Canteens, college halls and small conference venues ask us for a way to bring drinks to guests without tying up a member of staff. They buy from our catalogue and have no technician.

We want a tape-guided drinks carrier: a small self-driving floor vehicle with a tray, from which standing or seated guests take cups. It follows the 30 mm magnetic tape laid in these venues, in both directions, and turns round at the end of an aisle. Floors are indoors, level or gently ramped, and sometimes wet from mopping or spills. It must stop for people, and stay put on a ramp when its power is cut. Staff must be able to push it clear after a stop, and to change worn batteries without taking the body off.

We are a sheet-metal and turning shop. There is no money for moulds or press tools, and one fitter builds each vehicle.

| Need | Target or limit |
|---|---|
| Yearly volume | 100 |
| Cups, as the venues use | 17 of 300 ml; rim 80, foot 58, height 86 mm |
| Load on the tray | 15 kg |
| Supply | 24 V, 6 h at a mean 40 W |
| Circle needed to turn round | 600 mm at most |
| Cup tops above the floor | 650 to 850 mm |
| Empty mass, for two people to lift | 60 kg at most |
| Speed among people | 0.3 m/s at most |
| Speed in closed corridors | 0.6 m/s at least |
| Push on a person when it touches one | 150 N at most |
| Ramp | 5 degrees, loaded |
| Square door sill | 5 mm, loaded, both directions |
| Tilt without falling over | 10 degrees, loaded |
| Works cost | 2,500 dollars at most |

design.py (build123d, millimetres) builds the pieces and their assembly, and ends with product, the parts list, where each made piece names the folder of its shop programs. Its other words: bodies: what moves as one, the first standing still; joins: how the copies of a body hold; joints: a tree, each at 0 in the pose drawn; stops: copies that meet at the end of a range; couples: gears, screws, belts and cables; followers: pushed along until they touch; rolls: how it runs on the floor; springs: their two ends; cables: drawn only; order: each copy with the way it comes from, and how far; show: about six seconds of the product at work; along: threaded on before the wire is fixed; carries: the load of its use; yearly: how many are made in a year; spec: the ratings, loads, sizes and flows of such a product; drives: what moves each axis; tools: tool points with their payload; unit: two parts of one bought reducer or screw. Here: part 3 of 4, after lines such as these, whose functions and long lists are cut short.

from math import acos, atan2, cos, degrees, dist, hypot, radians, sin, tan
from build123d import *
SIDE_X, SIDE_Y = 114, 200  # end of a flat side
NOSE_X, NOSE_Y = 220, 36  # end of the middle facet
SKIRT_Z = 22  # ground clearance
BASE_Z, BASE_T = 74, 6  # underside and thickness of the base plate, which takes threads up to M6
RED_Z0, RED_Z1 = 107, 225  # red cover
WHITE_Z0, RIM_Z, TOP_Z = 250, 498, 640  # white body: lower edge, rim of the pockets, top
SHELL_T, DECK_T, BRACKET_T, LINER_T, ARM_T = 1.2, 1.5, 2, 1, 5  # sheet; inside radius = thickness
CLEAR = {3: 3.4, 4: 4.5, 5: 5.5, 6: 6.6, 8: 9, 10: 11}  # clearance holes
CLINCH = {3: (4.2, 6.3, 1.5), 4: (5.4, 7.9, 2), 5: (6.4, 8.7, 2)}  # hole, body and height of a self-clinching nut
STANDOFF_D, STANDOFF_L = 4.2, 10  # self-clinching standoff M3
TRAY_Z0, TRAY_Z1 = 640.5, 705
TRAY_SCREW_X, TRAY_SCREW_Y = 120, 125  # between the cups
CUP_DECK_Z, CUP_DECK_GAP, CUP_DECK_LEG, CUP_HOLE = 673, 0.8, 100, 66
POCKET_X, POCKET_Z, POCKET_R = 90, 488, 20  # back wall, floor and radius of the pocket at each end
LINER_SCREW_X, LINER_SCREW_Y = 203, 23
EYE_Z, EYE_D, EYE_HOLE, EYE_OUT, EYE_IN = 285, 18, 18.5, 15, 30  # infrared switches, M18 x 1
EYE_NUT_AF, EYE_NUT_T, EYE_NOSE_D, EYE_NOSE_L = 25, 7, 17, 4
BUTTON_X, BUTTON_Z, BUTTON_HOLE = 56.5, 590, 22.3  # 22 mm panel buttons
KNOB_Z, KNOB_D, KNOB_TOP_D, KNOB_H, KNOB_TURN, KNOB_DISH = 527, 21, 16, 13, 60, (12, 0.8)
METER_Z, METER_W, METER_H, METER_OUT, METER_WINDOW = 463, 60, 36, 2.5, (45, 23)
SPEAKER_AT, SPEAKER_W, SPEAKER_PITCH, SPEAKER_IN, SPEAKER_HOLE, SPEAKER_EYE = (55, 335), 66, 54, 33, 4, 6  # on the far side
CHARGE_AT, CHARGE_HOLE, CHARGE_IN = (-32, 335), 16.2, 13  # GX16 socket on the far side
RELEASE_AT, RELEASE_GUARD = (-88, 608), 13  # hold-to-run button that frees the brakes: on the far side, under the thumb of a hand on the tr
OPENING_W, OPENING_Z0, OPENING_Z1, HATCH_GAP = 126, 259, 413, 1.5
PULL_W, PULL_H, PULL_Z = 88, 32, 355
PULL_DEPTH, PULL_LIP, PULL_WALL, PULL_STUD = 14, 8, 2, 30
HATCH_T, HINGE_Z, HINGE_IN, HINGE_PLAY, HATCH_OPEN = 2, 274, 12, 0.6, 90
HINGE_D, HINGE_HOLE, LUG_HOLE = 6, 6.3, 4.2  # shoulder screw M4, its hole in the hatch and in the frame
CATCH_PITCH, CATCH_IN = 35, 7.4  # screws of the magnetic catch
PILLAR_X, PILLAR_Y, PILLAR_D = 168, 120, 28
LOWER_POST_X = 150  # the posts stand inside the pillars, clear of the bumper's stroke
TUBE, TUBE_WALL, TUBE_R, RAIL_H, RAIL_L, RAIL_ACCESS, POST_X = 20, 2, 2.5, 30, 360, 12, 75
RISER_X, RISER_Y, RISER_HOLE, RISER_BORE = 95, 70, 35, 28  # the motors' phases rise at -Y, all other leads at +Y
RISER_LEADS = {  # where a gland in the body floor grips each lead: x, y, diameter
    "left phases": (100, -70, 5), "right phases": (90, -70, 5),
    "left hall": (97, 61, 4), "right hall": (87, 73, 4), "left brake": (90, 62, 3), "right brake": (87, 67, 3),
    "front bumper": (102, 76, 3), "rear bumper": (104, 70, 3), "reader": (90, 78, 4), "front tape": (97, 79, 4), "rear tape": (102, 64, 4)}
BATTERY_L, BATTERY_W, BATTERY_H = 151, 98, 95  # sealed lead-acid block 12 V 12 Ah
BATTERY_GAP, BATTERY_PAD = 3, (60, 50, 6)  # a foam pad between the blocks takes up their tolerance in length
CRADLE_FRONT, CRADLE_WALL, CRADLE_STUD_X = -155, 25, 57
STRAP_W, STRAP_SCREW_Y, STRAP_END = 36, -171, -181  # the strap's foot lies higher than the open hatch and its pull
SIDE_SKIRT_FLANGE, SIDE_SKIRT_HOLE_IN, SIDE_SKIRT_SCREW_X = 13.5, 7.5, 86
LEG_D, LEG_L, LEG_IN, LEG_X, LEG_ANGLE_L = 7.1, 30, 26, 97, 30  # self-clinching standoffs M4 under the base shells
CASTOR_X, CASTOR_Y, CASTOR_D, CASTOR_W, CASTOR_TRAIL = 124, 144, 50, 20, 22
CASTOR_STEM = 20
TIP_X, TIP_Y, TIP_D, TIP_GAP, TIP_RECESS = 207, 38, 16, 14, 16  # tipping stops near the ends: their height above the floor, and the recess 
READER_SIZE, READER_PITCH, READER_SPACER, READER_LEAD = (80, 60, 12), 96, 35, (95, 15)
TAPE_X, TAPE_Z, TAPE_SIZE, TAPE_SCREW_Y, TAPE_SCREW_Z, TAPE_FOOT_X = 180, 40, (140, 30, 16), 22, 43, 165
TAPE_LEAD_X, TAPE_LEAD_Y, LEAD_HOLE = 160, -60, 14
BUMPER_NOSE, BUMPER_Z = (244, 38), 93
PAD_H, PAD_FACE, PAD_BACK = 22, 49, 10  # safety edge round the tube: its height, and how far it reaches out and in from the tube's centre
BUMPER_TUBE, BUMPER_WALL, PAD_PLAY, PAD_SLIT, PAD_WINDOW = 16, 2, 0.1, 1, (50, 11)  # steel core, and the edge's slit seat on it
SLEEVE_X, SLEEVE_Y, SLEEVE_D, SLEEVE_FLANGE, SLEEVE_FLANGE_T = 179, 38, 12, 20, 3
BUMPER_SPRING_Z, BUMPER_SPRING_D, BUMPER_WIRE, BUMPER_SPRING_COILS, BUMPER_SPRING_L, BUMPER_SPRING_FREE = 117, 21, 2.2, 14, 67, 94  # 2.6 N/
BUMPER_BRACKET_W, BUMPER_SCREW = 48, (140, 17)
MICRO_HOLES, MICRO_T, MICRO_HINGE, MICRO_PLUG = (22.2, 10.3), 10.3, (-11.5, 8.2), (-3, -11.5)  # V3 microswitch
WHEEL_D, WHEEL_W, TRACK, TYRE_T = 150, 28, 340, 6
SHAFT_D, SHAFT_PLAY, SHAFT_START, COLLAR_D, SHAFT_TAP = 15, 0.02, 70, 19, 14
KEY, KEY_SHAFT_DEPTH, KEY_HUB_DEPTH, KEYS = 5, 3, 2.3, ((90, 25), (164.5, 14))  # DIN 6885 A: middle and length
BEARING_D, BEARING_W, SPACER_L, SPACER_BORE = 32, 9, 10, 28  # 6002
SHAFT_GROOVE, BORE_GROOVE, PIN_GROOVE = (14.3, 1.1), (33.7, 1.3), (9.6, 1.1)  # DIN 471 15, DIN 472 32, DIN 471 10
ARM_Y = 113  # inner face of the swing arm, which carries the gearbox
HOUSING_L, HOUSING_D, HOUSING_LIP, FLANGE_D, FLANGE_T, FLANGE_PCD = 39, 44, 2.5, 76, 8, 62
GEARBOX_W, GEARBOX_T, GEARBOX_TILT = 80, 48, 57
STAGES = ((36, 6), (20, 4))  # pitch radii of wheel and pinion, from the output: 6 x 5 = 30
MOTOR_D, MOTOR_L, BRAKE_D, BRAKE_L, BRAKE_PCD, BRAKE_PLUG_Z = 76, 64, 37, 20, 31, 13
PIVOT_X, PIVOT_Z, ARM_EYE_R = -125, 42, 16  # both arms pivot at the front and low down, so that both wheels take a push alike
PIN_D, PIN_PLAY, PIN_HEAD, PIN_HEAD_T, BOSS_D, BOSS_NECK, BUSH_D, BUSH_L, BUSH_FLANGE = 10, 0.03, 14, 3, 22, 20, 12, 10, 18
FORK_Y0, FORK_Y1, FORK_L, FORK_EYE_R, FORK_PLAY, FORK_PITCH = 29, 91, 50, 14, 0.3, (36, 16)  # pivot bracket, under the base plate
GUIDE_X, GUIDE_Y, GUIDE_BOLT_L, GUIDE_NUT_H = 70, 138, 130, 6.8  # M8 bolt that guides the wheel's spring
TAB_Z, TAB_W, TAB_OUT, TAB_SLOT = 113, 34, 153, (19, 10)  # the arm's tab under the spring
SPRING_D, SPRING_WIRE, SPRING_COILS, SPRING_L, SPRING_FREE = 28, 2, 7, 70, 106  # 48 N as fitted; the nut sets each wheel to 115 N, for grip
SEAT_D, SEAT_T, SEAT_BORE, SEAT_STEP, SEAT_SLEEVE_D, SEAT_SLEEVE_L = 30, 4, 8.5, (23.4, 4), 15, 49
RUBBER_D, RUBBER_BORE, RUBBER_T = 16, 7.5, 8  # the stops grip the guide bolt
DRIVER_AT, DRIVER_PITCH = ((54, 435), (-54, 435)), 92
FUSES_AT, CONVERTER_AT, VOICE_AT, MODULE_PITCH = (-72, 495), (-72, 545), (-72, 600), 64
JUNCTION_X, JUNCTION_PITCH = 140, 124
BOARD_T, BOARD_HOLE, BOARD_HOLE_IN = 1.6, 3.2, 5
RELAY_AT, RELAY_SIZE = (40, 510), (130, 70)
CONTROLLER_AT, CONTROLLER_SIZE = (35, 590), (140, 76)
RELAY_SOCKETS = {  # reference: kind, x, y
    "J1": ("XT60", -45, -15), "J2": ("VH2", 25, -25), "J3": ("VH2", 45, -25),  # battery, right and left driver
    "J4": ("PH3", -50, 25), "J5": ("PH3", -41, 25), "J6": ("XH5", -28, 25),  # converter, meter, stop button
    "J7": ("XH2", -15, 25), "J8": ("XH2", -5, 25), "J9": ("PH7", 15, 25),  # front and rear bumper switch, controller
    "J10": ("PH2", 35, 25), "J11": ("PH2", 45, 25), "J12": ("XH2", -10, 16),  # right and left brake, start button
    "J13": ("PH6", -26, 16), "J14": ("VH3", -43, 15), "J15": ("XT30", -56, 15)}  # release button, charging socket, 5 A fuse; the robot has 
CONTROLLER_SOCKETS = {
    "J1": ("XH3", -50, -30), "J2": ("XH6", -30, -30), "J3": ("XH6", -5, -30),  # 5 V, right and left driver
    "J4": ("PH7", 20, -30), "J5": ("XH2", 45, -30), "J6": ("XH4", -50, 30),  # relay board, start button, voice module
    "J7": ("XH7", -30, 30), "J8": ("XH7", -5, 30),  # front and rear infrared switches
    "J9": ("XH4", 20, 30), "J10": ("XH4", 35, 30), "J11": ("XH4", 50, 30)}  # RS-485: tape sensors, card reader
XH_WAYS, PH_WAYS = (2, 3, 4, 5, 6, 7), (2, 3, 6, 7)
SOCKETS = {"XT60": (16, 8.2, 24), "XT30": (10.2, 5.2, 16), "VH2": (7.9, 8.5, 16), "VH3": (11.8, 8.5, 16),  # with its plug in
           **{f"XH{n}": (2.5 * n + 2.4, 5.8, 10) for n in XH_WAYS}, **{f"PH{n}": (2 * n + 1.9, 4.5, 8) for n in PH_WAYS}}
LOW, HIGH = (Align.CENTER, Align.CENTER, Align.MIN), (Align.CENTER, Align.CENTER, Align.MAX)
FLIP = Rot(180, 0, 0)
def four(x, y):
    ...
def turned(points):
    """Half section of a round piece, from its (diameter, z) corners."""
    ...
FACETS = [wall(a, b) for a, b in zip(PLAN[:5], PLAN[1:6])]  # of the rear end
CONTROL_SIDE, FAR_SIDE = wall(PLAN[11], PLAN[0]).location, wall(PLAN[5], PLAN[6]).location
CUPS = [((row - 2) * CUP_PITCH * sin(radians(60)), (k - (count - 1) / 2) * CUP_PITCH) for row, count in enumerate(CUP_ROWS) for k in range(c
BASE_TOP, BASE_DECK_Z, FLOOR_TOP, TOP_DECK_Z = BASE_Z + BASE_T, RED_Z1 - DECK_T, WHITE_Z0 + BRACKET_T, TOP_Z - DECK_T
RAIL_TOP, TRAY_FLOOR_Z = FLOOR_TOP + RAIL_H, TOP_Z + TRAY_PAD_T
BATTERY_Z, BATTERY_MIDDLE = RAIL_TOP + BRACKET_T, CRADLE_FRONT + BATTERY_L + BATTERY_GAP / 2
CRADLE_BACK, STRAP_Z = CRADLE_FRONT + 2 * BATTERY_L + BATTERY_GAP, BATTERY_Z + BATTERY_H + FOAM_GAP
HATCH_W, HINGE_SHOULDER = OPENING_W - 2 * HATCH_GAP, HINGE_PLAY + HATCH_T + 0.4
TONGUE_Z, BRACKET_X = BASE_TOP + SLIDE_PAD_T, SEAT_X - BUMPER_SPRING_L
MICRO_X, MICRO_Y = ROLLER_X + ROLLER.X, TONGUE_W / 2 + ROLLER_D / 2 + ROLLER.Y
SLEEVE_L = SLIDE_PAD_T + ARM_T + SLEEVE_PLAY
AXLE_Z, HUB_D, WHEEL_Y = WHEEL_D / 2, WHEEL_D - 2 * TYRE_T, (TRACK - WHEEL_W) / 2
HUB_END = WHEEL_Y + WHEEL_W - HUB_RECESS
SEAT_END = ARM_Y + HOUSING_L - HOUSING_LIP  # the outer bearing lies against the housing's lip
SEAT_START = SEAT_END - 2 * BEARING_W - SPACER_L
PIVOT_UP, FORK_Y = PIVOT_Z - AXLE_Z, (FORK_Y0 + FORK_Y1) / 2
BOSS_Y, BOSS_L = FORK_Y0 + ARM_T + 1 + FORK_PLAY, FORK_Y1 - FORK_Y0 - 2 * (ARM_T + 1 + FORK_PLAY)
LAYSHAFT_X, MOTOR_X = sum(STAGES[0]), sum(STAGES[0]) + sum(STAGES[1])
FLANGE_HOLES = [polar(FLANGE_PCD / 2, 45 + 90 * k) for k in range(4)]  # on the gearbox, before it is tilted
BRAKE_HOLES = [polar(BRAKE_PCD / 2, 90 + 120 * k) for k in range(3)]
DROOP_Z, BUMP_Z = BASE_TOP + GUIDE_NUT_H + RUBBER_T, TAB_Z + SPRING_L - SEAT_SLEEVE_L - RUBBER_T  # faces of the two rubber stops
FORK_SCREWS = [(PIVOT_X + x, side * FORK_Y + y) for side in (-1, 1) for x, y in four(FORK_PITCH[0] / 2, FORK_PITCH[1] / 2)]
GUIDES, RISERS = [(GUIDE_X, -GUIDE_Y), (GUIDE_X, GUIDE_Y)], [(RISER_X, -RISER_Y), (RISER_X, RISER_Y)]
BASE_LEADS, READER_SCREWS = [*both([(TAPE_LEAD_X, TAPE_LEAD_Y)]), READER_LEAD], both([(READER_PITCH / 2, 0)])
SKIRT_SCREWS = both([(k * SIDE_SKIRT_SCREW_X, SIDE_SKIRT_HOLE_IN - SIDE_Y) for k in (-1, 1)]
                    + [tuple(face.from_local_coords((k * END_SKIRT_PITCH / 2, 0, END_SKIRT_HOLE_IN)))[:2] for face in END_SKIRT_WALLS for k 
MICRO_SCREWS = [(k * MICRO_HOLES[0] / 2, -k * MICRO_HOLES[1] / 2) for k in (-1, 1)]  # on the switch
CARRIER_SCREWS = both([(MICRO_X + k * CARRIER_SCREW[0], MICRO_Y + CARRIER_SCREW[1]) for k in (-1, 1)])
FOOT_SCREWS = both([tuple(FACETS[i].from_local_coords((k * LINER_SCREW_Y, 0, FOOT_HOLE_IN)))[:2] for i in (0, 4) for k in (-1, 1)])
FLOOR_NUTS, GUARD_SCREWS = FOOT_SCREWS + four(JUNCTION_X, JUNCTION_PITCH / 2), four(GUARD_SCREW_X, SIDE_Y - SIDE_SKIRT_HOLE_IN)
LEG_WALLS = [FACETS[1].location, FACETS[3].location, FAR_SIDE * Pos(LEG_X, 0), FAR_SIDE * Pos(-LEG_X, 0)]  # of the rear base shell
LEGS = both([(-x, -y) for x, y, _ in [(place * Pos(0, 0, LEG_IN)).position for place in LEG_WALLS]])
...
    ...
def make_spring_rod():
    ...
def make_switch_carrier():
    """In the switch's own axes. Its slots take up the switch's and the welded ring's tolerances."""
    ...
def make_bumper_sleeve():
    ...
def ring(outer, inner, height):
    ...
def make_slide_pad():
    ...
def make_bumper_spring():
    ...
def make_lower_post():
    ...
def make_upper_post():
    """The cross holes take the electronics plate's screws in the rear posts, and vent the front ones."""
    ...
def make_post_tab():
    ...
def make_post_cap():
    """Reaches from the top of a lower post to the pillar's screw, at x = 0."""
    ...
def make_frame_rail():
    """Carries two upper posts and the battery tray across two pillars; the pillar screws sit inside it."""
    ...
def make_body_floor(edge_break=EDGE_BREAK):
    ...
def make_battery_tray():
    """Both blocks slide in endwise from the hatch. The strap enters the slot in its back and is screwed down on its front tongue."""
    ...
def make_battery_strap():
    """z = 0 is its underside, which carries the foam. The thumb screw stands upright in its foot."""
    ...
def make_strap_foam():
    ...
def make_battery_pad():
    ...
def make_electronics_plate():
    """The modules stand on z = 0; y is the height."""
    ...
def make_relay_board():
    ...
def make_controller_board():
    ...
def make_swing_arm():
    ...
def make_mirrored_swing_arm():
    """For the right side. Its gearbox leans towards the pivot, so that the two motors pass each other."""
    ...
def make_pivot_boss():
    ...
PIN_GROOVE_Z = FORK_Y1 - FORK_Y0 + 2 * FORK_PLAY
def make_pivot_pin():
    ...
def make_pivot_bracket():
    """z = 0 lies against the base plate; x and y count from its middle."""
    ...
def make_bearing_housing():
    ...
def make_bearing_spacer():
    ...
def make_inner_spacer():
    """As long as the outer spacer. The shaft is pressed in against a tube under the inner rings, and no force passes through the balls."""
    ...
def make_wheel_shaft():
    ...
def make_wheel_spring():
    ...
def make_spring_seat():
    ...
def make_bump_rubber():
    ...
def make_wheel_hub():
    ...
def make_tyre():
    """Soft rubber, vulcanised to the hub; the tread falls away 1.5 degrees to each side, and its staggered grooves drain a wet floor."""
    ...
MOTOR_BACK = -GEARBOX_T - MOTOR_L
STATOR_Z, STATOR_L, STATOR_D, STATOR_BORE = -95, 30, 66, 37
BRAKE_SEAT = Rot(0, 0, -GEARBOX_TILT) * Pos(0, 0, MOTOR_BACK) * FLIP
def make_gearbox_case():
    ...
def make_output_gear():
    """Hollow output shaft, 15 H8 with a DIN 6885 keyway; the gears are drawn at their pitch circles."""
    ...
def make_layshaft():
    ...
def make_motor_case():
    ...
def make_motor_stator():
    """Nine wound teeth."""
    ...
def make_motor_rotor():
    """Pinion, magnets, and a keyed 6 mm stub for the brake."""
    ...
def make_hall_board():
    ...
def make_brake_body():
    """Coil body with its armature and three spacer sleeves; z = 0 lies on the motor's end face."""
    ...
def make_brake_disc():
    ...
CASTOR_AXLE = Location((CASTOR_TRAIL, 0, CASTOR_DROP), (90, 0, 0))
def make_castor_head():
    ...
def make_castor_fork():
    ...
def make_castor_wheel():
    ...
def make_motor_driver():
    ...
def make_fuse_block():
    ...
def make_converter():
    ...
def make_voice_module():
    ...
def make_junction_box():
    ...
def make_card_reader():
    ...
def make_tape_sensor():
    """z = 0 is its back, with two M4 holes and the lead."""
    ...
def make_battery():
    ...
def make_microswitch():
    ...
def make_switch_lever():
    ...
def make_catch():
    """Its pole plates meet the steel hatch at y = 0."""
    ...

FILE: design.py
def make_socket(kind):
    """A keyed board socket with its plug in."""
    length, width, height = SOCKETS[kind]
    with BuildPart() as socket:
        Box(length, width, 0.7 * height, align=LOW)
        Box(length - 1.6, width - 1.6, height, align=LOW)
    return socket.part


# ================================================================ standard parts
HEADS = {"ISO4762": {3: (5.5, 3), 4: (7, 4), 5: (8.5, 5), 6: (10, 6)}, "ISO7380": {3: (5.7, 1.65), 4: (7.6, 2.2), 5: (9.5, 2.75), 6: (10.5, 3.3)}}


def shank(d, length):
    return [(0, -length), (d - 0.2 * d, -length), (d, 0.1 * d - length), (d, 0)]


def make_screw(name):
    """A socket screw by its standard's name; the shank points to -z."""
    standard, size = name.split(" M")
    d, length = map(int, size.split("x"))
    head, height = HEADS[standard][d]
    crown = [(head, 0.9 * height), (0.9 * head, height)] if standard == "ISO4762" else [(head, 0.15 * height), (0.9 * head, 0.4 * height), (0.45 * head, height)]
    with BuildPart() as screw:
        revolve(turned([*shank(d, length), (head, 0), *crown, (0, height)]), Axis.Z)
        with BuildSketch(Plane.XY.offset(height)):
            RegularPolygon(0.42 * d if standard == "ISO4762" else 0.34 * d, 6)
        extrude(amount=-0.55 * height, mode=Mode.SUBTRACT)
    return screw.part


def make_guide_bolt():
    with BuildPart() as bolt:
        revolve(turned([*shank(8, GUIDE_BOLT_L), (8, 5.3), (0, 5.3)]), Axis.Z)
        add(ring_nut(6, 13, 5.3))
    return bolt.part


def make_hinge_screw():
    """Shoulder screw; z = 0 is the shoulder's seat."""
    top = HINGE_SHOULDER + 3
    with BuildPart() as screw:
        revolve(turned([*shank(4, 8), (HINGE_D, 0), (HINGE_D, HINGE_SHOULDER), (10, HINGE_SHOULDER), (10, top), (0, top)]), Axis.Z)
        with BuildSketch(Plane.XY.offset(top)):
            RegularPolygon(1.45, 6)
        extrude(amount=-2, mode=Mode.SUBTRACT)
    return screw.part


def make_thumb_screw():
    with BuildPart() as screw:
        revolve(turned([*shank(5, 8), (10, 0), (10, 7.5), (20, 7.5), (20, 11), (19, 11.5), (0, 11.5)]), Axis.Z)
    return screw.part


def make_lock_nut(d, across, height, overall):
    with BuildPart() as nut:
        add(ring_nut(d, across, height))
        revolve(turned([(d, height), (0.94 * across, height), (0.8 * across, overall), (d, overall)]), Axis.Z)
    return nut.part


def make_flange_nut():
    with BuildPart() as nut:
        add(ring_nut(4, 7, 4.6))
        revolve(turned([(4, 0), (10, 0), (10, 0.8), (6.6, 1.6), (4, 1.6)]), Axis.Z)
    return nut.part


def make_weld_stud():
    with BuildPart() as stud:
        revolve(turned([(0, 0), (5.5, 0), (5.5, 1), (4, 1), (4, 9.6), (3.2, 10), (0, 10)]), Axis.Z)
    return stud.part


def make_clinch_nut(d):
    hole, body, height = CLINCH[d]
    with BuildPart() as nut:
        revolve(turned([(d, -0.9), (hole, -0.9), (hole, 0), (body, 0), (body, height), (d, height)]), Axis.Z)
    return nut.part


def make_bush():
    with BuildPart() as bush:
        revolve(turned([(PIN_D + 0.03, 1 - BUSH_L), (BUSH_D - 0.9, 1 - BUSH_L), (BUSH_D, 1.8 - BUSH_L), (BUSH_D, 0), (BUSH_FLANGE, 0), (BUSH_FLANGE, 1), (PIN_D + 0.03, 1)]), Axis.Z)
    return bush.part


def make_key(length):
    """Lies in its keyway, along z."""
    with BuildPart() as key:
        with BuildSketch(Plane.YZ.offset(SHAFT_D / 2 - KEY_SHAFT_DEPTH)):
            SlotOverall(length, KEY, rotation=90)
        extrude(amount=KEY)
    return key.part


def make_circlip(groove, width, lug, t):
    """As sprung into its groove; a negative width reaches inward, for a bore."""
    with BuildPart() as clip:
        with BuildSketch():
            Circle(groove / 2 + max(width, 0))
            Circle(groove / 2 + min(width, 0), mode=Mode.SUBTRACT)
            with PolarLocations(groove / 2 + lug / 2, 2, 250, 40, endpoint=True):
                Circle(abs(lug) / 2 - 0.05)
                Circle(abs(lug) / 5, mode=Mode.SUBTRACT)
            Rectangle(0.12 * groove, groove, align=(Align.CENTER, Align.MAX), mode=Mode.SUBTRACT)
        extrude(amount=t, dir=(0, 0, 1))
    return clip.part


def make_grommet(hole, bore, t):
    """The sheet lies from z = 0 to t."""
    outer, lip = hole + 3, 2
    with BuildPart() as grommet:
        revolve(turned([(bore, -lip), (outer - 2, -lip), (outer, -1), (outer, 0), (hole, 0), (hole, t), (outer, t), (outer, t + 1), (outer - 2, t + lip), (bore, t + lip)]), Axis.Z)
    return grommet.part


def make_base_grommet():
    """Push-in sleeve for thick plate; its flange lies on z = 0, and its barb under the plate."""
    with BuildPart() as grommet:
        revolve(turned([(10, -BASE_T - 3), (LEAD_HOLE - 1, -BASE_T - 3), (LEAD_HOLE + 1.4, -BASE_T), (LEAD_HOLE, -BASE_T), (LEAD_HOLE, 0), (19, 0), (19, 1), (17, 2), (10, 2)]), Axis.Z)
    return grommet.part


def make_gland(riser):
    """Grips the leads of one riser, so that the swing arms don't pull on the boards' plugs."""
    with BuildPart() as gland:
        add(make_grommet(RISER_HOLE, 0, BRACKET_T))
        for x, y, d in RISER_LEADS.values():
            if dist((x, y), riser) < RISER_HOLE / 2:
                with Locations((x - riser[0], y - riser[1])):
                    Hole(d / 2)
    return gland.part


# ================================================================ places
ENDS = [Rot(0, 0, 180), Rot(0, 0, 0)]  # front and rear, of what is drawn at +X
SIDES = [Rot(0, 0, 0), Rot(0, 0, 180)]  # left and right, of what is drawn at -Y
AXLES = [side * Pos(0, 0, AXLE_Z) * Plane.XZ.location for side in SIDES]
GEARBOXES = [axle * Pos(0, 0, ARM_Y) * Rot(0, 0, GEARBOX_TILT) for axle in AXLES]
MOTORS = [gearbox * Pos(MOTOR_X, 0) for gearbox in GEARBOXES]
BRAKES = [motor * BRAKE_SEAT for motor in MOTORS]
KEYED = [axle * Rot(0, 0, GEARBOX_TILT) for axle in AXLES]
PIVOTS = [axle * Pos(hand * PIVOT_X, PIVOT_UP) for axle, hand in zip(AXLES, (1, -1))]
EYES = [end * facet.location * Pos(0, EYE_Z) for end in ENDS for facet in FACETS]
BUTTONS = [CONTROL_SIDE * Pos(k * BUTTON_X, BUTTON_Z) for k in (1, -1)]  # start and stop
KNOB, METER = CONTROL_SIDE * Pos(0, KNOB_Z), CONTROL_SIDE * Pos(0, METER_Z)
SPEAKER, CHARGER, RELEASE = FAR_SIDE * Pos(*SPEAKER_AT, SHELL_T), FAR_SIDE * Pos(*CHARGE_AT), FAR_SIDE * Pos(*RELEASE_AT)
CATCH = CONTROL_SIDE * Pos(0, OPENING_Z1, HATCH_T) * Rot(90, 0, 0)
CATCH_SCREWS = [(k * CATCH_PITCH / 2, CATCH_IN) for k in (-1, 1)]

HINGES = [CONTROL_SIDE * Location((k * (HATCH_W / 2 + HINGE_PLAY), HINGE_Z, HINGE_IN), (0, -90 * k, 0)) for k in (1, -1)]
MICROSWITCHES = [end * Pos(MICRO_X, MICRO_Y, BASE_TOP + ARM_T) * Rot(0, 0, 180) for end in ENDS]
PLATE = Plane((POST_X - TUBE / 2 - BRACKET_T, 0, 0), x_dir=(0, -1, 0), z_dir=(-1, 0, 0)).location
RELAY_BOARD, CONTROLLER_BOARD = (PLATE * Pos(*at, STANDOFF_L - BRACKET_T) for at in (RELAY_AT, CONTROLLER_AT))
BOARD_SOCKETS = {(board, ref): (kind, place * Pos(x, y, BOARD_T)) for board, place, sockets in (("Relay board", RELAY_BOARD, RELAY_SOCKETS), ("Controller board", CONTROLLER_BOARD, CONTROLLER_SOCKETS))
                 for ref, (kind, x, y) in sockets.items()}
JUNCTIONS = [end * Pos(JUNCTION_X, 0, FLOOR_TOP) * Rot(0, 0, 90) for end in ENDS]
TAPE_SENSORS = [end * Plane((TAPE_X, 0, TAPE_Z), x_dir=(0, 1, 0), z_dir=(1, 0, 0)).location for end in ENDS]
READER = Pos(0, 0, BASE_Z - READER_SPACER) * FLIP
BATTERIES = [Location((0, BATTERY_MIDDLE + k * (BATTERY_L + BATTERY_GAP) / 2, BATTERY_Z), (0, 0, 180)) for k in (-1, 1)]  # terminals towards the hatch
STRAP_SCREW = Pos(0, STRAP_SCREW_Y, BATTERY_Z + BRACKET_T)
CASTORS, TRAY_SCREWS = four(CASTOR_X, CASTOR_Y), four(TRAY_SCREW_X, TRAY_SCREW_Y)
LOWER_POSTS, PILLARS, POSTS = (four(x, PILLAR_Y) for x in (LOWER_POST_X, PILLAR_X, POST_X))
SLEEVES = [(-SLEEVE_X, -SLEEVE_Y), (-SLEEVE_X, SLEEVE_Y), (SLEEVE_X, -SLEEVE_Y), (SLEEVE_X, SLEEVE_Y)]
ALONG_X = Rot(0, 90, 0)
SPRING_RODS = [end * Pos(BRACKET_X, 0, BUMPER_SPRING_Z) * ALONG_X for end in ENDS]

# The screws of drives, posts, pillars, bumper, tipping stops and base shells, and the guide nuts, go in with threadlocker; joins leaves it out
SCREWS = {  # use: standard
    "Skirt screw": "ISO7380 M4x6", "Reader screw": "ISO4762 M4x45", "Tape screw": "ISO7380 M4x8", "Tape bracket screw": "ISO7380 M4x6", "Guard screw": "ISO7380 M3x6", "Tipping screw": "ISO4762 M6x50",
    "Sleeve screw": "ISO7380 M6x25", "Bumper bracket screw": "ISO7380 M5x10", "Rod screw": "ISO7380 M6x16", "Carrier screw": "ISO7380 M5x10", "Switch screw": "ISO4762 M3x14",
    "Pivot bracket screw": "ISO4762 M5x10", "Housing screw": "ISO4762 M6x22", "Wheel screw": "ISO7380 M6x12", "Brake screw": "ISO4762 M3x25",
    "Post screw": "ISO7380 M6x16", "Pillar screw": "ISO4762 M6x40", "Leg screw": "ISO7380 M4x14", "Junction screw": "ISO7380 M4x8",
    "Plate screw": "ISO7380 M4x25", "Driver screw": "ISO7380 M5x8", "Module screw": "ISO7380 M4x8", "Board screw": "ISO7380 M3x6", "Cover screw": "ISO7380 M4x6",
    "Catch screw": "ISO7380 M3x8", "Foot screw": "ISO7380 M4x6", "Liner screw": "ISO7380 M4x8", "Deck screw": "ISO7380 M4x6", "Top post screw": "ISO7380 M6x10", "Tray screw": "ISO7380 M5x12"}


def level(points, z, turn=Location()):
    return [Pos(x, y, z) * turn for x, y in points]


def each(frames, *steps):
    return [frame * step for frame in frames for step in steps or [Location()]]


STUDS = [  # what each weld stud is shot on, its place, and the thickness under its nut
    *[("Control panel-1", CONTROL_SIDE * place, BRACKET_T) for place in level(FRAME_STUDS, SHELL_T)],
    *[("Hatch-1", CONTROL_SIDE * place, 3) for place in level(PULL_STUDS, HATCH_T)],
    *[("Far panel-1", FAR_SIDE * place, 2) for place in level(SPEAKER_STUDS, SHELL_T)],
    *[(f"Frame rail-{k // 2 + 1}", place, BRACKET_T) for k, place in enumerate(level(four(CRADLE_STUD_X, PILLAR_Y), RAIL_TOP))]]

if __name__ == "__main__":
    screw = {name: make_screw(name) for name in set(SCREWS.values())}

    def put(piece, places):
        return [place * piece for place in places]

    def screws(use, places):
        return put(screw[SCREWS[use]], places)

    def sockets(kind):
        return put(make_socket(kind), [place for other, place in BOARD_SOCKETS.values() if other == kind])

    assembly = Compound(children=[
        Pos(0, 0, BASE_Z) * make_base_plate(),  # Base plate-1
        *put(make_side_skirt(), [CONTROL_SIDE, FAR_SIDE]),  # Side skirt
        *put(make_end_skirt(), each(ENDS, Pos(0, 0, SKIRT_Z))),  # End skirt
        *screws("Skirt screw", level(SKIRT_SCREWS, BASE_Z - DECK_T, FLIP)),  # Skirt screw
        *put(make_castor_head(), level(CASTORS, BASE_Z)),  # Castor head
        *put(make_castor_fork(), level(CASTORS, BASE_Z)),  # Castor fork
        *put(make_castor_wheel(), level(CASTORS, BASE_Z, CASTOR_AXLE)),  # Castor wheel
        *put(make_lock_nut(10, 16, 8.4, 11.4), level(CASTORS, BASE_TOP)),  # Castor nut
        *put(make_tipping_stop(), level(four(TIP_X, TIP_Y), TIP_GAP)),  # Tipping stop
        *screws("Tipping screw", level(four(TIP_X, TIP_Y), TIP_GAP + TIP_RECESS, FLIP)),  # Tipping screw
        READER * make_card_reader(),  # Card reader-1
        *put(ring(8, 4.2, READER_SPACER), level(READER_SCREWS, BASE_Z - READER_SPACER)),  # Reader spacer
        *screws("Reader screw", each([READER], *level(READER_SCREWS, 3))),  # Reader screw
        *put(make_tape_bracket(), each(ENDS, FACETS[2].location * Pos(0, 0, NOSE_X - TAPE_X))),  # Tape bracket
        *put(make_tape_sensor(), TAPE_SENSORS),  # Tape sensor
        *screws("Tape screw", each(ENDS, *[Pos(TAPE_X - BRACKET_T, k * TAPE_SCREW_Y, TAPE_SCREW_Z) * ALONG_X * FLIP for k in (-1, 1)])),  # Tape screw
        *screws("Tape bracket screw", level(four(TAPE_FOOT_X, TAPE_SCREW_Y), BASE_Z - BRACKET_T, FLIP)),  # Tape bracket screw
        *put(make_base_grommet(), level(BASE_LEADS, BASE_TOP)),  # Base grommet
        *put(make_wheel_guard(), each(SIDES, Pos(0, SIDE_SKIRT_FLANGE - SIDE_Y, 0) * Plane.XZ.location)),  # Wheel guard
        *screws("Guard screw", level(GUARD_SCREWS, BASE_Z + DECK_T)),  # Guard screw
        *put(make_clinch_nut(3), level(GUARD_SCREWS, BASE_Z - DECK_T, FLIP)),  # Guard nut

        *put(make_bumper_half(), each(ENDS, Pos(0, 0, BUMPER_Z))),  # Bumper half
        *put(make_bumper_pad(), each(ENDS, Pos(0, 0, BUMPER_Z))),  # Bumper pad
        *put(make_bumper_contact(), each(ENDS, Pos(0, 0, BUMPER_Z))),  # Bumper contact
        *put(make_bumper_tongue(), each(ENDS, Pos(0, 0, TONGUE_Z))),  # Bumper tongue
        *put(make_slide_pad(), level(SLEEVES, BASE_TOP)),  # Slide pad
        *put(make_bumper_sleeve(), level(SLEEVES, BASE_TOP)),  # Bumper sleeve
        *screws("Sleeve screw", level(SLEEVES, BASE_TOP + SLEEVE_L + SLEEVE_FLANGE_T)),  # Sleeve screw
        *put(make_bumper_bracket(), each(ENDS, Pos(BRACKET_X, 0, BASE_TOP))),  # Bumper bracket
        *screws("Bumper bracket screw", level(four(*BUMPER_SCREW), BASE_TOP + ARM_T)),  # Bumper bracket screw
        *put(make_bumper_spring(), SPRING_RODS),  # Bumper spring
        *put(make_spring_rod(), SPRING_RODS),  # Spring rod
        *screws("Rod screw", each(SPRING_RODS, Pos(0, 0, -ARM_T) * FLIP)),  # Rod screw
        *put(make_switch_carrier(), each(MICROSWITCHES, Pos(0, 0, -ARM_T))),  # Switch carrier
        *screws("Carrier screw", level(CARRIER_SCREWS, BASE_TOP + ARM_T)),  # Carrier screw
        *put(make_microswitch(), MICROSWITCHES),  # Bumper switch
        *put(make_switch_lever(), MICROSWITCHES),  # Switch lever
        *screws("Switch screw", each(MICROSWITCHES, *level(MICRO_SCREWS, MICRO_T))),  # Switch screw

        *put(make_pivot_bracket(), level([(PIVOT_X, -FORK_Y), (PIVOT_X, FORK_Y)], BASE_Z, FLIP)),  # Pivot bracket
        *screws("Pivot bracket screw", level(FORK_SCREWS, BASE_Z - ARM_T, FLIP)),  # Pivot bracket screw
        *put(make_pivot_pin(), each(PIVOTS, Pos(0, 0, FORK_Y1) * FLIP)),  # Pivot pin
        *put(make_circlip(PIN_GROOVE[0], 1.6, 3.3, 1), each(PIVOTS, Pos(0, 0, FORK_Y1 - PIN_GROOVE_Z - 1))),  # Pin circlip
        AXLES[0] * Pos(0, 0, ARM_Y) * make_swing_arm(),  # Swing arm-1
        AXLES[1] * Pos(0, 0, ARM_Y) * make_mirrored_swing_arm(),  # Mirrored swing arm-1
        *put(make_pivot_boss(), each(PIVOTS, Pos(0, 0, BOSS_Y))),  # Pivot boss
        *put(make_bush(), each(PIVOTS, Pos(0, 0, BOSS_Y) * FLIP, Pos(0, 0, BOSS_Y + BOSS_L))),  # Pivot bush
        *put(make_bearing_housing(), GEARBOXES),  # Bearing housing
        *screws("Housing screw", each(GEARBOXES, *level(FLANGE_HOLES, ARM_T + FLANGE_T))),  # Housing screw
        *put(ring(BEARING_D, 20.6, BEARING_W), each(AXLES, Pos(0, 0, SEAT_END - BEARING_W), Pos(0, 0, SEAT_START))),  # Bearing outer ring
        *put(ring(20.4, SHAFT_D, BEARING_W), each(AXLES, Pos(0, 0, SEAT_END - BEARING_W), Pos(0, 0, SEAT_START))),  # Bearing inner ring
        *put(make_bearing_spacer(), each(AXLES, Pos(0, 0, SEAT_START + BEARING_W))),  # Bearing spacer
        *put(make_inner_spacer(), each(AXLES, Pos(0, 0, SEAT_START + BEARING_W))),  # Inner spacer
        *put(make_circlip(BORE_GROOVE[0], -3, -5.4, 1.2), each(AXLES, Pos(0, 0, SEAT_START - 1.2))),  # Housing circlip
        *put(make_wheel_shaft(), KEYED),  # Wheel shaft
        *put(make_circlip(SHAFT_GROOVE[0], 2, 3.6, 1), each(AXLES, Pos(0, 0, SEAT_START - 1))),  # Shaft circlip
        *put(make_key(KEYS[0][1]), each(KEYED, Pos(0, 0, KEYS[0][0]))),  # Gearbox key
        *put(make_key(KEYS[1][1]), each(KEYED, Pos(0, 0, KEYS[1][0]))),  # Wheel key
        *put(make_wheel_hub(), each(KEYED, Pos(0, 0, WHEEL_Y))),  # Wheel hub
        *put(make_tyre(), each(KEYED, Pos(0, 0, WHEEL_Y))),  # Tyre
        *put(ring(22, CLEAR[6], 2), each(AXLES, Pos(0, 0, HUB_END))),  # Wheel washer
        *screws("Wheel screw", each(AXLES, Pos(0, 0, HUB_END + 2))),  # Wheel screw
        *put(make_gearbox_case(), GEARBOXES),  # Gearbox case
        *put(make_output_gear(), GEARBOXES),  # Output gear
        *put(make_layshaft(), each(GEARBOXES, Pos(LAYSHAFT_X, 0))),  # Layshaft
        *put(make_motor_case(), MOTORS),  # Motor case
        *put(make_motor_stator(), each(MOTORS, Pos(0, 0, STATOR_Z))),  # Motor stator
        *put(make_motor_rotor(), MOTORS),  # Motor rotor
        *put(ring(22, 8, 7), each(MOTORS, Pos(0, 0, -GEARBOX_T - 9), Pos(0, 0, MOTOR_BACK + 2))),  # Motor bearing
        *put(make_hall_board(), each(MOTORS, Pos(0, 0, MOTOR_BACK + 9))),  # Hall board
        *put(make_brake_body(), BRAKES),  # Brake body
        *put(make_brake_disc(), each(MOTORS, Pos(0, 0, MOTOR_BACK) * FLIP)),  # Brake disc
        *screws("Brake screw", each(BRAKES, *level(BRAKE_HOLES, BRAKE_L))),  # Brake screw
        *put(make_guide_bolt(), level(GUIDES, BASE_Z, FLIP)),  # Guide bolt
        *put(ring_nut(8, 13, GUIDE_NUT_H), level(GUIDES, BASE_TOP)),  # Guide nut
        *put(make_bump_rubber(), level(GUIDES, DROOP_Z - RUBBER_T) + level(GUIDES, BUMP_Z)),  # Bump rubber
        *put(make_wheel_spring(), level(GUIDES, TAB_Z)),  # Wheel spring
        *put(make_spring_seat(), level(GUIDES, BUMP_Z + RUBBER_T)),  # Spring seat
        *put(make_lock_nut(8, 13, GUIDE_NUT_H, 9.2), level(GUIDES, TAB_Z + SPRING_L + SEAT_T)),  # Preload nut

        *put(make_lower_post(), level(LOWER_POSTS, BASE_TOP + BASE_T)),  # Lower post
        *put(make_post_tab(), level(LOWER_POSTS, BASE_TOP) + level(POSTS, TOP_DECK_Z - BASE_T)),  # Post tab
        *put(make_post_cap(), [Pos(x, y, BASE_DECK_Z - BASE_T) * ENDS[x > 0] for x, y in PILLARS]),  # Post cap
        *screws("Post screw", level(LOWER_POSTS, BASE_Z, FLIP)),  # Post screw
        *put(make_base_shell(), each(ENDS, Pos(0, 0, RED_Z0))),  # Base shell
        *put(make_leg_angle(), each(each(ENDS, *LEG_WALLS), Pos(0, BASE_TOP + LEG_L - BRACKET_T, SHELL_T))),  # Leg angle
        *put(ring(LEG_D, 4, LEG_L), level(LEGS, BASE_TOP + LEG_L, FLIP)),  # Shell leg
        *screws("Leg screw", level(LEGS, BASE_Z, FLIP)),  # Leg screw
        Pos(0, 0, BASE_DECK_Z) * make_base_deck(),  # Base deck-1
        *put(make_grommet(RISER_HOLE, RISER_BORE, DECK_T), level(RISERS, BASE_DECK_Z)),  # Deck grommet
        *put(make_pillar(), level(PILLARS, RED_Z1)),  # Pillar
        Pos(0, 0, WHITE_Z0) * make_body_floor(),  # Body floor-1
        *put(make_clinch_nut(4), level(FLOOR_NUTS, WHITE_Z0, FLIP)),  # Floor nut
        Pos(*RISERS[0], WHITE_Z0) * make_gland(RISERS[0]),  # Power gland-1
        Pos(*RISERS[1], WHITE_Z0) * make_gland(RISERS[1]),  # Signal gland-1
        *put(make_frame_rail(), level([(0, PILLAR_Y), (0, -PILLAR_Y)], FLOOR_TOP + RAIL_H / 2)),  # Frame rail
        *put(make_upper_post(), level(POSTS, RAIL_TOP)),  # Upper post
        *screws("Pillar screw", level(PILLARS, FLOOR_TOP + TUBE_WALL)),  # Pillar screw
        Pos(0, 0, RAIL_TOP) * make_battery_tray(),  # Battery tray-1
        STRAP_SCREW * Pos(0, 0, -2 * BRACKET_T) * FLIP * make_clinch_nut(5),  # Strap nut-1
        *put(make_battery(), BATTERIES),  # Battery
        BATTERIES[1] * Location((0, (BATTERY_L - 1) / 2, BATTERY_H / 2), (-90, 0, 0)) * make_battery_pad(),  # Battery pad-1
        Pos(0, 0, STRAP_Z) * make_battery_strap(),  # Battery strap-1
        Pos(0, BATTERY_MIDDLE, STRAP_Z) * make_strap_foam(),  # Strap foam-1
        STRAP_SCREW * make_thumb_screw(),  # Strap screw-1
        *put(make_junction_box(), JUNCTIONS),  # Junction box
        *screws("Junction screw", level(four(JUNCTION_X, JUNCTION_PITCH / 2), FLOOR_TOP + 3)),  # Junction screw

        PLATE * make_electronics_plate(),  # Electronics plate-1
        *put(make_clinch_nut(4), each([PLATE], *level(PLATE_SCREWS, 0))),  # Plate nut
        *screws("Plate screw", each([PLATE], *level(PLATE_SCREWS, -BRACKET_T - TUBE, FLIP))),  # Plate screw
        *put(make_clinch_nut(5), each([PLATE], *level(DRIVER_SCREWS, -BRACKET_T, FLIP))),  # Driver nut
        *put(make_clinch_nut(4), each([PLATE], *level(MODULE_SCREWS, -BRACKET_T, FLIP))),  # Module nut
        *put(ring(STANDOFF_D, 3, STANDOFF_L), each([PLATE], *level(BOARD_SCREWS, -BRACKET_T))),  # Standoff
        *put(make_motor_driver(), each([PLATE], *level(DRIVER_AT, 0))),  # Motor driver
        *screws("Driver screw", each([PLATE], *level(DRIVER_SCREWS, 3))),  # Driver screw
        PLATE * Pos(*FUSES_AT) * make_fuse_block(),  # Fuse block-1
        PLATE * Pos(*CONVERTER_AT) * make_converter(),  # Converter-1
        PLATE * Pos(*VOICE_AT) * make_voice_module(),  # Voice module-1
        *screws("Module screw", each([PLATE], *level(MODULE_SCREWS, 3))),  # Module screw
        RELAY_BOARD * make_relay_board(),  # Relay board-1
        CONTROLLER_BOARD * make_controller_board(),  # Controller board-1
        *screws("Board screw", each([PLATE], *level(BOARD_SCREWS, STANDOFF_L - BRACKET_T + BOARD_T))),  # Board screw
        *sockets("XT60"),  # Socket XT60
        *sockets("XT30"),  # Socket XT30
        *sockets("VH2"),  # Socket VH2
        *sockets("VH3"),  # Socket VH3
        *sockets("XH2"),  # Socket XH2
        *sockets("XH3"),  # Socket XH3
        *sockets("XH4"),  # Socket XH4
        *sockets("XH5"),  # Socket XH5
        *sockets("XH6"),  # Socket XH6
        *sockets("XH7"),  # Socket XH7
        *sockets("PH2"),  # Socket PH2
        *sockets("PH3"),  # Socket PH3
        *sockets("PH6"),  # Socket PH6
        *sockets("PH7"),  # Socket PH7

        CONTROL_SIDE * make_control_panel(),  # Control panel-1
        FAR_SIDE * make_far_panel(),  # Far panel-1
        FAR_SIDE * make_service_cover(),  # Service cover-1
        *put(make_clinch_nut(4), each([FAR_SIDE], *level(SERVICE_SCREWS, SHELL_T))),  # Cover nut
        *screws("Cover screw", each([FAR_SIDE], *level(SERVICE_SCREWS, -SHELL_T, FLIP))),  # Cover screw
        *put(make_end_shell(), each(ENDS, Pos(0, 0, WHITE_Z0))),  # End shell
        *put(make_shell_foot(), each(ENDS, *[FACETS[i].location * Pos(0, FLOOR_TOP, SHELL_T) for i in (0, 4)])),  # Shell foot
        *screws("Foot screw", level(FOOT_SCREWS, FLOOR_TOP + BRACKET_T)),  # Foot screw
        *put(make_liner_bracket(), each(ENDS, FACETS[2].location * Location((0, POCKET_Z - LINER_T, SHELL_T), (0, 0, 180)))),  # Liner bracket
        *put(make_clinch_nut(4), level(four(LINER_SCREW_X, LINER_SCREW_Y), POCKET_Z - LINER_T - BRACKET_T, FLIP)),  # Bracket nut
        *put(make_clinch_nut(4), level(PANEL_NUTS, TOP_DECK_Z - SHELL_T, FLIP)),  # Panel nut
        *put(make_weld_stud(), [place for _, place, _ in STUDS]),  # Weld stud
        *put(make_flange_nut(), [place * Pos(0, 0, grip) for _, place, grip in STUDS]),  # Stud nut
        CONTROL_SIDE * Pos(0, 0, SHELL_T) * make_hatch_frame(),  # Hatch frame-1
        CONTROL_SIDE * make_hatch(),  # Hatch-1
        CONTROL_SIDE * Pos(0, PULL_Z + PULL_LIP / 2, HATCH_T) * make_hatch_pull(),  # Hatch pull-1
        *put(make_hinge_screw(), HINGES),  # Hinge screw
        *put(make_lock_nut(4, 7, 3.2, 5), each(HINGES, Pos(0, 0, -BRACKET_T) * FLIP)),  # Hinge nut
        CATCH * make_catch(),  # Hatch catch-1
        *screws("Catch screw", each([CATCH], *level(CATCH_SCREWS, 3))),  # Catch screw
        *put(make_clinch_nut(3), each([CATCH], *level(CATCH_SCREWS, -BRACKET_T, FLIP))),  # Catch nut
        *put(make_eye(), EYES),  # Infrared switch
        *put(make_eye_lens(), each(EYES, Pos(0, 0, -EYE_OUT))),  # Infrared lens
        *put(ring_nut(EYE_D, EYE_NUT_AF, EYE_NUT_T, 8), each(EYES, FLIP) + each(EYES, Pos(0, 0, SHELL_T))),  # Infrared nut
        BUTTONS[0] * make_button(),  # Start button-1
        BUTTONS[0] * make_button_cap(),  # Start cap-1
        BUTTONS[1] * make_button(),  # Stop button-1
        BUTTONS[1] * make_button_cap(),  # Stop cap-1
        RELEASE * make_button(RELEASE_GUARD),  # Release button-1
        RELEASE * make_button_cap(),  # Release cap-1
        *put(ring_nut(22, 25, 4), each([*BUTTONS, RELEASE], Pos(0, 0, SHELL_T))),  # Button nut
        KNOB * make_main_switch(),  # Main switch-1
        KNOB * make_switch_spindle(),  # Switch spindle-1
        KNOB * FLIP * ring_nut(10, 12, 2.5),  # Switch nut-1
        KNOB * make_knob(),  # Knob-1
        METER * make_meter(),  # Meter-1
        METER * Pos(0, 0, 1.5 - METER_OUT) * make_meter_window(),  # Meter window-1
        SPEAKER * make_speaker(),  # Speaker-1
        CHARGER * make_charging_socket(),  # Charging socket-1
        CHARGER * FLIP * ring_nut(16, 18, 2),  # Charging nut-1
        CHARGER * make_charging_cap(),  # Charging cap-1

        *put(make_pocket_liner(), each(ENDS, FACETS[2].location * Pos(0, 0, NOSE_X - POCKET_X))),  # Pocket liner
        *put(make_clinch_nut(4), level(LINER_NUTS, TOP_DECK_Z - LINER_T, FLIP)),  # Liner nut
        *put(make_liner_seal(), ENDS),  # Liner seal
        *put(ring(9, 4.3, 0.8), level(four(LINER_SCREW_X, LINER_SCREW_Y), POCKET_Z)),  # Liner washer
        *screws("Liner screw", level(four(LINER_SCREW_X, LINER_SCREW_Y), POCKET_Z + 0.8)),  # Liner screw
        Pos(0, 0, TOP_DECK_Z) * make_top_deck(),  # Top deck-1
        *put(make_clinch_nut(5), level(TRAY_SCREWS, TOP_DECK_Z, FLIP)),  # Tray nut
        *screws("Deck screw", level(PANEL_NUTS + LINER_NUTS, TOP_Z)),  # Deck screw
        *screws("Top post screw", level(POSTS, TOP_Z)),  # Top post screw
        *put(make_tray_pad(), level(TRAY_SCREWS, TOP_Z)),  # Tray pad
        Pos(0, 0, TRAY_FLOOR_Z) * make_tray_floor(),  # Tray floor-1
        *put(make_tray_rim(), each(ENDS, Pos(0, 0, TRAY_Z0))),  # Tray rim
        *put(ring(10, 5.3, 1), level(TRAY_SCREWS, TRAY_FLOOR_Z + SHELL_T)),  # Sealing washer
        *screws("Tray screw", level(TRAY_SCREWS, TRAY_FLOOR_Z + SHELL_T + 1)),  # Tray screw
        Pos(0, 0, CUP_DECK_Z - SHELL_T) * make_cup_deck(),  # Cup deck-1
        *put(make_cup(), level(CUPS, TRAY_FLOOR_Z + SHELL_T)),  # Cup
    ])


# ================================================================ product
RED, WHITE, BLACK, ZINC = "#e00808 paint", "#ecebe8 paint", "#161616 paint", "zinc steel"
S235, DC01, STAINLESS, C45 = "mild steel S235", "steel DC01", "stainless steel 304", "steel C45"
BAR_ALLOY, SHEET_ALLOY, ACETAL, EPDM = "aluminium 6061-T6", "aluminium 5052-H32", "acetal (POM)", "rubber EPDM"
MADE = [  # material, finish, pieces
    (S235, RED, ["Base plate"]),
    (DC01, RED, ["Side skirt", "End skirt", "Wheel guard", "Base shell", "Leg angle", "Base deck"]),
    (DC01, WHITE, ["Control panel", "Far panel", "Service cover", "End shell", "Shell foot", "Liner bracket", "Pocket liner", "Top deck", "Hatch", "Hatch frame", "Body floor"]),
    (STAINLESS, WHITE, ["Tray floor", "Tray rim", "Cup deck"]),
    (S235, BLACK, ["Bumper half", "Bumper tongue", "Lower post", "Upper post", "Frame rail", "Post tab", "Post cap"]),
    (S235, ZINC, ["Pivot bracket", "Swing arm", "Mirrored swing arm", "Pivot boss", "Bumper sleeve", "Bumper bracket", "Spring rod", "Switch carrier"]),
    (DC01, BLACK, ["Battery tray", "Battery strap"]),
    (C45, "blackened steel", ["Pivot pin", "Wheel shaft", "Inner spacer"]),
    (BAR_ALLOY, RED, ["Pillar"]),
    (BAR_ALLOY, "aluminium", ["Bearing housing", "Bearing spacer"]),
    (SHEET_ALLOY, "aluminium", ["Tape bracket", "Electronics plate"]),
    ("spring steel", "blackened steel", ["Wheel spring", "Bumper spring"]),
    (ACETAL, "white plastic", ["Slide pad", "Spring seat", "Tray pad", "Tipping stop"]),
    (EPDM, "black rubber", ["Bump rubber"]),
    ("PETG", "#8c8488 plastic", ["Hatch pull"]),
    ("FR4", "green plastic", ["Relay board", "Controller board"])]


def thread(d, pitch, start, end, male=False, x=0, y=0):
    return {"male": male, "d": d, "pitch": pitch, "from": [x, y, start], "to": [x, y, end]}


def bought(name, material, finish, grams, *threads, **more):
    return {"bought": name, "material": material, "finish": finish, "grams": grams, **({"threads": list(threads)} if threads else {}), **more}


def at(place, *point):
    return [round(v, 2) for v in (place * Pos(*point)).position]


def way(place, *vector):
    return [round(v, 4) for v in (place * Pos(*vector)).position - place.position]


def copies(name, count, group=0):
    """The names of a run of copies; group counts the runs."""
    return [f"{name}-{group * count + k + 1}" for k in range(count)]


def fit(names, towards_outside=None, travel=30):
    return {"put": [names] if isinstance(names, str) else names, **({"from": towards_outside, "travel": travel} if towards_outside else {})}


def group(name, *steps):
    return {"group": name, "steps": list(steps)}


UP, DOWN, LEFT, RIGHT, FRONT, REAR = [0, 0, 1], [0, 0, -1], [0, -1, 0], [0, 1, 0], [-1, 0, 0], [1, 0, 0]
SIDE_NAMES, END_NAMES, OUTWARD, ENDWARD = ("left", "right"), ("front", "rear"), (LEFT, RIGHT), (FRONT, REAR)
ARMS = ("Swing arm-1", "Mirrored swing arm-1")
GEARMOTOR = "brushless motor 24 V 60 W 3000 rpm with Hall sensors and flat hollow-shaft gearbox 30:1, bore 15"
WHEEL = f"drive wheel {WHEEL_D} x {WHEEL_W}, grooved non-marking rubber 65 Shore A vulcanised to an aluminium centre, bore 15 H7 with a DIN 6885 keyway, 80 kg"
BRAKE, CASTOR = "spring-applied brake 24 V 4 W with plug, 0.1 N m, bore 6", f"swivel castor 50 x 20, polyurethane, stem M10 x {CASTOR_STEM}, 40 kg"
MICROSWITCH, EYE = "V3 microswitch with a 25 mm roller lever and plug, 5 A", "diffuse infrared switch M18 x 1, brass barrel, 5 V 25 mA, NPN, 100 to 800 mm"
START, STOP = "push button 22 mm, momentary, two normally open contacts, 24 V 3 A", "push button 22 mm, latching, two normally closed contacts, 24 V 3 A"
FREE_WHEEL = "push button 22 mm with a full guard, momentary with spring return, two changeover contacts, 24 V 3 A"
SAFETY_EDGE = f"safety edge made to length, hollow EPDM profile {PAD_FACE + PAD_BACK} x {PAD_H}, self-adhesive on a {BUMPER_TUBE} mm tube, normally closed contact chain, opens at 20 N, gives 30 mm within 140 N, 24 V 1 A"
MAIN_SWITCH, GAUGE = "rotary switch, off-on, 24 V DC 20 A, bush M10, 6 mm spindle", "battery gauge 24 V 10 mA, snap-in, 60 x 36"
BOUGHT = {
    **{use: {"bought": standard} for use, standard in SCREWS.items()},
    **{use: {"bought": standard} for use, standard in (
        ("Castor nut", "ISO7040 M10"), ("Preload nut", "ISO7040 M8"), ("Guide nut", "ISO4032 M8"), ("Guide bolt", f"ISO4017 M8x{GUIDE_BOLT_L}"),
        ("Bearing outer ring", "BEARING 6002"), ("Bearing inner ring", "BEARING 6002"), ("Standoff", f"STANDOFF M3x{STANDOFF_L}"), ("Driver nut", "CLINCH M5"),
        ("Shell leg", f"STANDOFF M4x{LEG_L}"), ("Hinge nut", "ISO10511 M4"), ("Guard nut", "CLINCH M3"), ("Plate nut", "CLINCH M4"), ("Liner washer", "NYLON M4"),
        ("Cover nut", "CLINCH M4"), ("Floor nut", "CLINCH M4"), ("Bracket nut", "CLINCH M4"), ("Strap nut", "CLINCH M5"), ("Catch nut", "CLINCH M3"),
        ("Module nut", "CLINCH M4"), ("Panel nut", "CLINCH M4"), ("Liner nut", "CLINCH M4"), ("Tray nut", "CLINCH M5"), ("Sealing washer", "NYLON M5"))},
    "Castor head": bought(CASTOR, "steel", ZINC, 45, thread(10, 1.5, 0, CASTOR_STEM, True)),
    "Castor fork": bought(CASTOR, "steel", ZINC, 85),
    "Castor wheel": bought(CASTOR, "polyurethane", "#e8741a plastic", 42),
    "Wheel hub": bought(WHEEL, "aluminium", "aluminium", 640),
    "Tyre": bought(WHEEL, "rubber", "#5c5c5c rubber", 85),
    "Gearbox case": bought(GEARMOTOR, "aluminium", "grey paint", 900, *[thread(6, 1, 0, -13, x=x, y=y) for x, y in FLANGE_HOLES]),
    "Output gear": bought(GEARMOTOR, "steel", "bright steel", 350),
    "Layshaft": bought(GEARMOTOR, "steel", "bright steel", 120),
    "Motor case": bought(GEARMOTOR, "aluminium", "black paint", 330,
                         *[thread(3, 0.5, MOTOR_BACK, MOTOR_BACK + 7, False, *at(BRAKE_SEAT, x, y, 0)[:2]) for x, y in BRAKE_HOLES]),
    "Motor stator": bought(GEARMOTOR, "electrical steel and copper", "copper", 420),
    "Motor rotor": bought(GEARMOTOR, "steel and magnets", "bright steel", 200),
    "Motor bearing": bought(GEARMOTOR, "bearing steel", "bright steel", 12),
    "Hall board": bought(GEARMOTOR, "FR4", "green plastic", 8),
    "Brake body": bought(BRAKE, S235, ZINC, 95),
    "Brake disc": bought(BRAKE, "steel hub, aluminium disc with linings", "black linings", 8),
    "Pin circlip": bought("shaft circlip DIN 471 10 x 1, groove 9.6 x 1.1", "spring steel", "blackened steel", 0.4, flexible=True),
    "Shaft circlip": bought("shaft circlip DIN 471 15 x 1, groove 14.3 x 1.1", "spring steel", "blackened steel", 0.7, flexible=True),
    "Housing circlip": bought("bore circlip DIN 472 32 x 1.2, groove 33.7 x 1.3", "spring steel", "blackened steel", 2.3, flexible=True),
    "Gearbox key": bought("round-ended key 5 x 5 x 25, DIN 6885 A", C45, "bright steel", 4.7),
    "Wheel key": bought("round-ended key 5 x 5 x 14, DIN 6885 A", C45, "bright steel", 2.5),
    "Wheel washer": bought("large washer DIN 440 M6, 22 x 2", "steel", ZINC, 5.4),
    "Pivot bush": bought("flanged plain bush 10 x 12 x 10, flange 18, plastic", "filled pa6 with solid lubricant", "dark grey plastic", 0.7),
    "Weld stud": bought("weld stud M4 x 10, ISO 13918 PT, steel 4.8, copper plated", S235, "copper plated steel", 0.9, thread(4, 0.7, 2, 10, True)),
    "Stud nut": bought("serrated flange nut M4, class 8, zinc plated", "steel, class 8", ZINC, 1.5, thread(4, 0.7, 0, 4.6)),
    "Hinge screw": bought("shoulder screw for sheet metal, shoulder 6 x 3, M4 x 8", "steel", ZINC, 3.2, thread(4, 0.7, 0, -8, True)),
    "Strap screw": bought("knurled thumb screw M5 x 8, with collar, head 20 x 11.5", "stainless steel 303", "stainless steel", 15, thread(5, 0.8, 0, -8, True)),
    "Reader spacer": bought("round spacer M4 x 35, bore 4.2, outside 8, nylon", "pa6", "white plastic", 1.5),
    "Base grommet": bought("barbed rubber cable sleeve for a 14 mm hole, bore 10, 6 mm plate", "rubber", "black rubber", 1.3, flexible=True),
    "Deck grommet": bought("rubber grommet for a 35 mm hole, bore 28, 1.5 mm panel", "rubber", "black rubber", 5, flexible=True),
    "Power gland": bought("slit rubber multi-cable grommet for a 35 mm hole, 2 leads of 5 mm", "rubber", "black rubber", 7.5, flexible=True),
    "Signal gland": bought("slit rubber multi-cable grommet for a 35 mm hole, 9 leads of 3 to 4 mm", "rubber", "black rubber", 7, flexible=True),
    "Bumper pad": bought(SAFETY_EDGE, EPDM, "#161616 rubber", 465),
    "Bumper contact": bought(SAFETY_EDGE, "brass", "brass", 28),
    "Liner seal": bought("self-adhesive closed-cell foam seal, L section 10 x 5 with a 4 mm bead, cut to length", "EPDM foam", "dark grey foam", 9),
    "Strap foam": bought("self-adhesive foam tape 25 x 3, cut to 280", "EPDM foam", "black foam", 3),
    "Battery pad": bought("self-adhesive foam tape 50 x 6, cut to 60", "EPDM foam", "black foam", 2.5),
    "Charging cap": bought("rubber dust cap for a GX16 socket", "rubber", "black rubber", 1.3),
    "Hatch catch": bought("magnetic catch for steel doors, 46 x 14, 3 kg", "ferrite magnet in abs", "white plastic", 14),
    "Battery": bought("sealed lead-acid battery 12 V 12 Ah, 151 x 98 x 95", "abs", "dark grey plastic", 3600),
    "Fuse block": bought("fuse block 32 V with blade fuses 15 A and 5 A and a negative bus", "pa6", "black plastic", 60),
    "Converter": bought("DC converter 24 V to 5 V 3 A, potted", "aluminium", "aluminium", 70),
    "Motor driver": bought("brushless motor driver 24 V, 5 A, 10 A peak, Hall input", "aluminium", "black paint", 220),
    "Voice module": bought("voice module 5 V 3 W, serial", "abs", "black plastic", 35),
    "Speaker": bought("speaker 4 ohm 3 W, frame 66 x 66", "steel", "black paint", 95),
    "Junction box": bought("sensor junction box, 5 ports and a trunk, 30 V 2 A", "pbt", "dark grey plastic", 85),
    "Tape sensor": bought("magnetic tape sensor, 8 points, 5 V 60 mA, RS-485", "aluminium", "black paint", 130,
                          *[thread(4, 0.7, 0, 9, False, k * TAPE_SCREW_Y, TAPE_SCREW_Z - TAPE_Z) for k in (-1, 1)]),
    "Card reader": bought("RFID card reader 13.56 MHz, 5 V 100 mA, RS-485", "abs", "black plastic", 70),
    "Bumper switch": bought(MICROSWITCH, "pbt", "black plastic", 6.1),
    "Switch lever": bought(MICROSWITCH, STAINLESS, "stainless steel", 0.8),
    "Infrared switch": bought(EYE, "brass", "#5e4e22 paint", 36, thread(EYE_D, 1, EYE_NOSE_L - EYE_OUT, EYE_IN - 1, True)),
    "Infrared lens": bought(EYE, "acrylic", "#8e2a7c plastic", 0.3),
    "Infrared nut": bought("sensor nut M18 x 1, 25 across flats, 7 high, plastic", "abs", "#1c1c1c plastic", 1.8, thread(EYE_D, 1, 0, EYE_NUT_T)),
    "Start button": bought(START, "pa6", "#1c1c1c plastic", 20, thread(22, 1, 0, 16, True)),
    "Start cap": bought(START, "pc", "#0aa01e plastic", 4),
    "Stop button": bought(STOP, "pa6", "#5c5c5c plastic", 20, thread(22, 1, 0, 16, True)),
    "Stop cap": bought(STOP, "pc", "#e00808 plastic", 4),
    "Release button": bought(FREE_WHEEL, "pa6", "#1c1c1c plastic", 20, thread(22, 1, 0, 16, True)),
    "Release cap": bought(FREE_WHEEL, "pc", "yellow plastic", 4),
    "Button nut": bought("button nut M22 x 1, 25 across flats, 4 high", "pa6", "black plastic", 1, thread(22, 1, 0, 4)),
    "Main switch": bought(MAIN_SWITCH, "pa6", "black plastic", 40, thread(10, 0.75, SHELL_T, -4, True)),
    "Switch spindle": bought(MAIN_SWITCH, "brass", "brass", 8),
    "Switch nut": bought("panel nut M10 x 0.75, 12 across flats, 2.5 high", "brass", "nickel", 1, thread(10, 0.75, 0, 2.5)),
    "Knob": bought("push-on knob 21 x 12.5 with a spring clip, for a 6 mm spindle with a flat", "abs", "#1c1c1c plastic", 3),
    "Meter": bought(GAUGE, "abs", "#1c1c1c plastic", 35),
    "Meter window": bought(GAUGE, "acrylic", "#3a3a3c plastic", 1.5),
    "Charging socket": bought("charging socket GX16, 3 pins, 7 A, flange inside", "zinc", "nickel", 12, thread(16, 1, SHELL_T, SHELL_T - 11.5, True)),
    "Charging nut": bought("socket nut M16 x 1, 18 across flats, 2 high", "brass", "nickel", 1.3, thread(16, 1, 0, 2)),
    "Socket XT60": bought("board connector XT60 with its plug, 30 A", "pa6", "yellow plastic", 7),
    "Socket XT30": bought("board connector XT30, pins on the board and sockets in its plug, 15 A", "pa6", "yellow plastic", 2),
    **{f"Socket VH{n}": bought(f"board connector JST VH, {n} ways, with its plug for 0.33 to 1.25 mm2, 10 A", "pa6", "white plastic", 0.75 * n) for n in (2, 3)},
    **{f"Socket XH{n}": bought(f"board connector JST XH, {n} ways, with its plug, 3 A", "pa6", "white plastic", 0.2 * n) for n in XH_WAYS},
    **{f"Socket PH{n}": bought(f"board connector JST PH, {n} ways, with its plug, 2 A", "pa6", "white plastic", 0.1 * n) for n in PH_WAYS},
    "Cup": bought("drinking cup 300 ml, rim 80", "PP", "#9bd415 plastic", 22, prop=True)}

SOCKET_COPIES = {key: f"Socket {kind}-{[k for k, (other, _) in BOARD_SOCKETS.items() if other == kind].index(key) + 1}" for key, (kind, _) in BOARD_SOCKETS.items()}
BUMP, DROOP = arm_stop(TAB_Z, BUMP_Z), arm_stop(TAB_Z - ARM_T, DROOP_Z)
RATIOS = [wheel / pinion for wheel, pinion in STAGES]
TAB_POSTS = copies("Lower post", 4) + copies("Upper post", 4)
END_OF_CORNER = (2, 1, 1, 2)  # front or rear copy at each of four() places


def studs(name, *on):
    return [f"{name}-{k + 1}" for k, (piece, _, _) in enumerate(STUDS) if piece in on]


def at_end(name, i):
    return [f"{name}-{k + 1}" for k, end in enumerate(END_OF_CORNER) if end == i + 1]


def side_bodies(i):
    def run(*names):
        return [copy for name, count in names for copy in copies(name, count, i)]

    side = SIDE_NAMES[i]
    return {f"{side} arm": [ARMS[i]] + run(("Pivot boss", 1), ("Pivot bush", 2), ("Bearing housing", 1), ("Housing screw", 4), ("Bearing outer ring", 2), ("Bearing spacer", 1),
                               ("Housing circlip", 1), ("Gearbox case", 1), ("Motor case", 1), ("Motor stator", 1), ("Motor bearing", 2), ("Hall board", 1), ("Brake body", 1), ("Brake screw", 3)),
            f"{side} wheel": run(("Wheel shaft", 1), ("Bearing inner ring", 2), ("Inner spacer", 1), ("Shaft circlip", 1), ("Gearbox key", 1), ("Wheel key", 1), ("Wheel hub", 1), ("Tyre", 1),
                                 ("Wheel washer", 1), ("Wheel screw", 1), ("Output gear", 1)),
            f"{side} layshaft": run(("Layshaft", 1)), f"{side} rotor": run(("Motor rotor", 1), ("Brake disc", 1))}


def hinge(name, on, place, **more):
    """A hinge about the z axis of a place; it moves the body of its own name."""
    return {"name": name, "type": "hinge", "on": on, "moves": name, "at": at(place, 0, 0, 0), "axis": way(place, 0, 0, 1), **more}
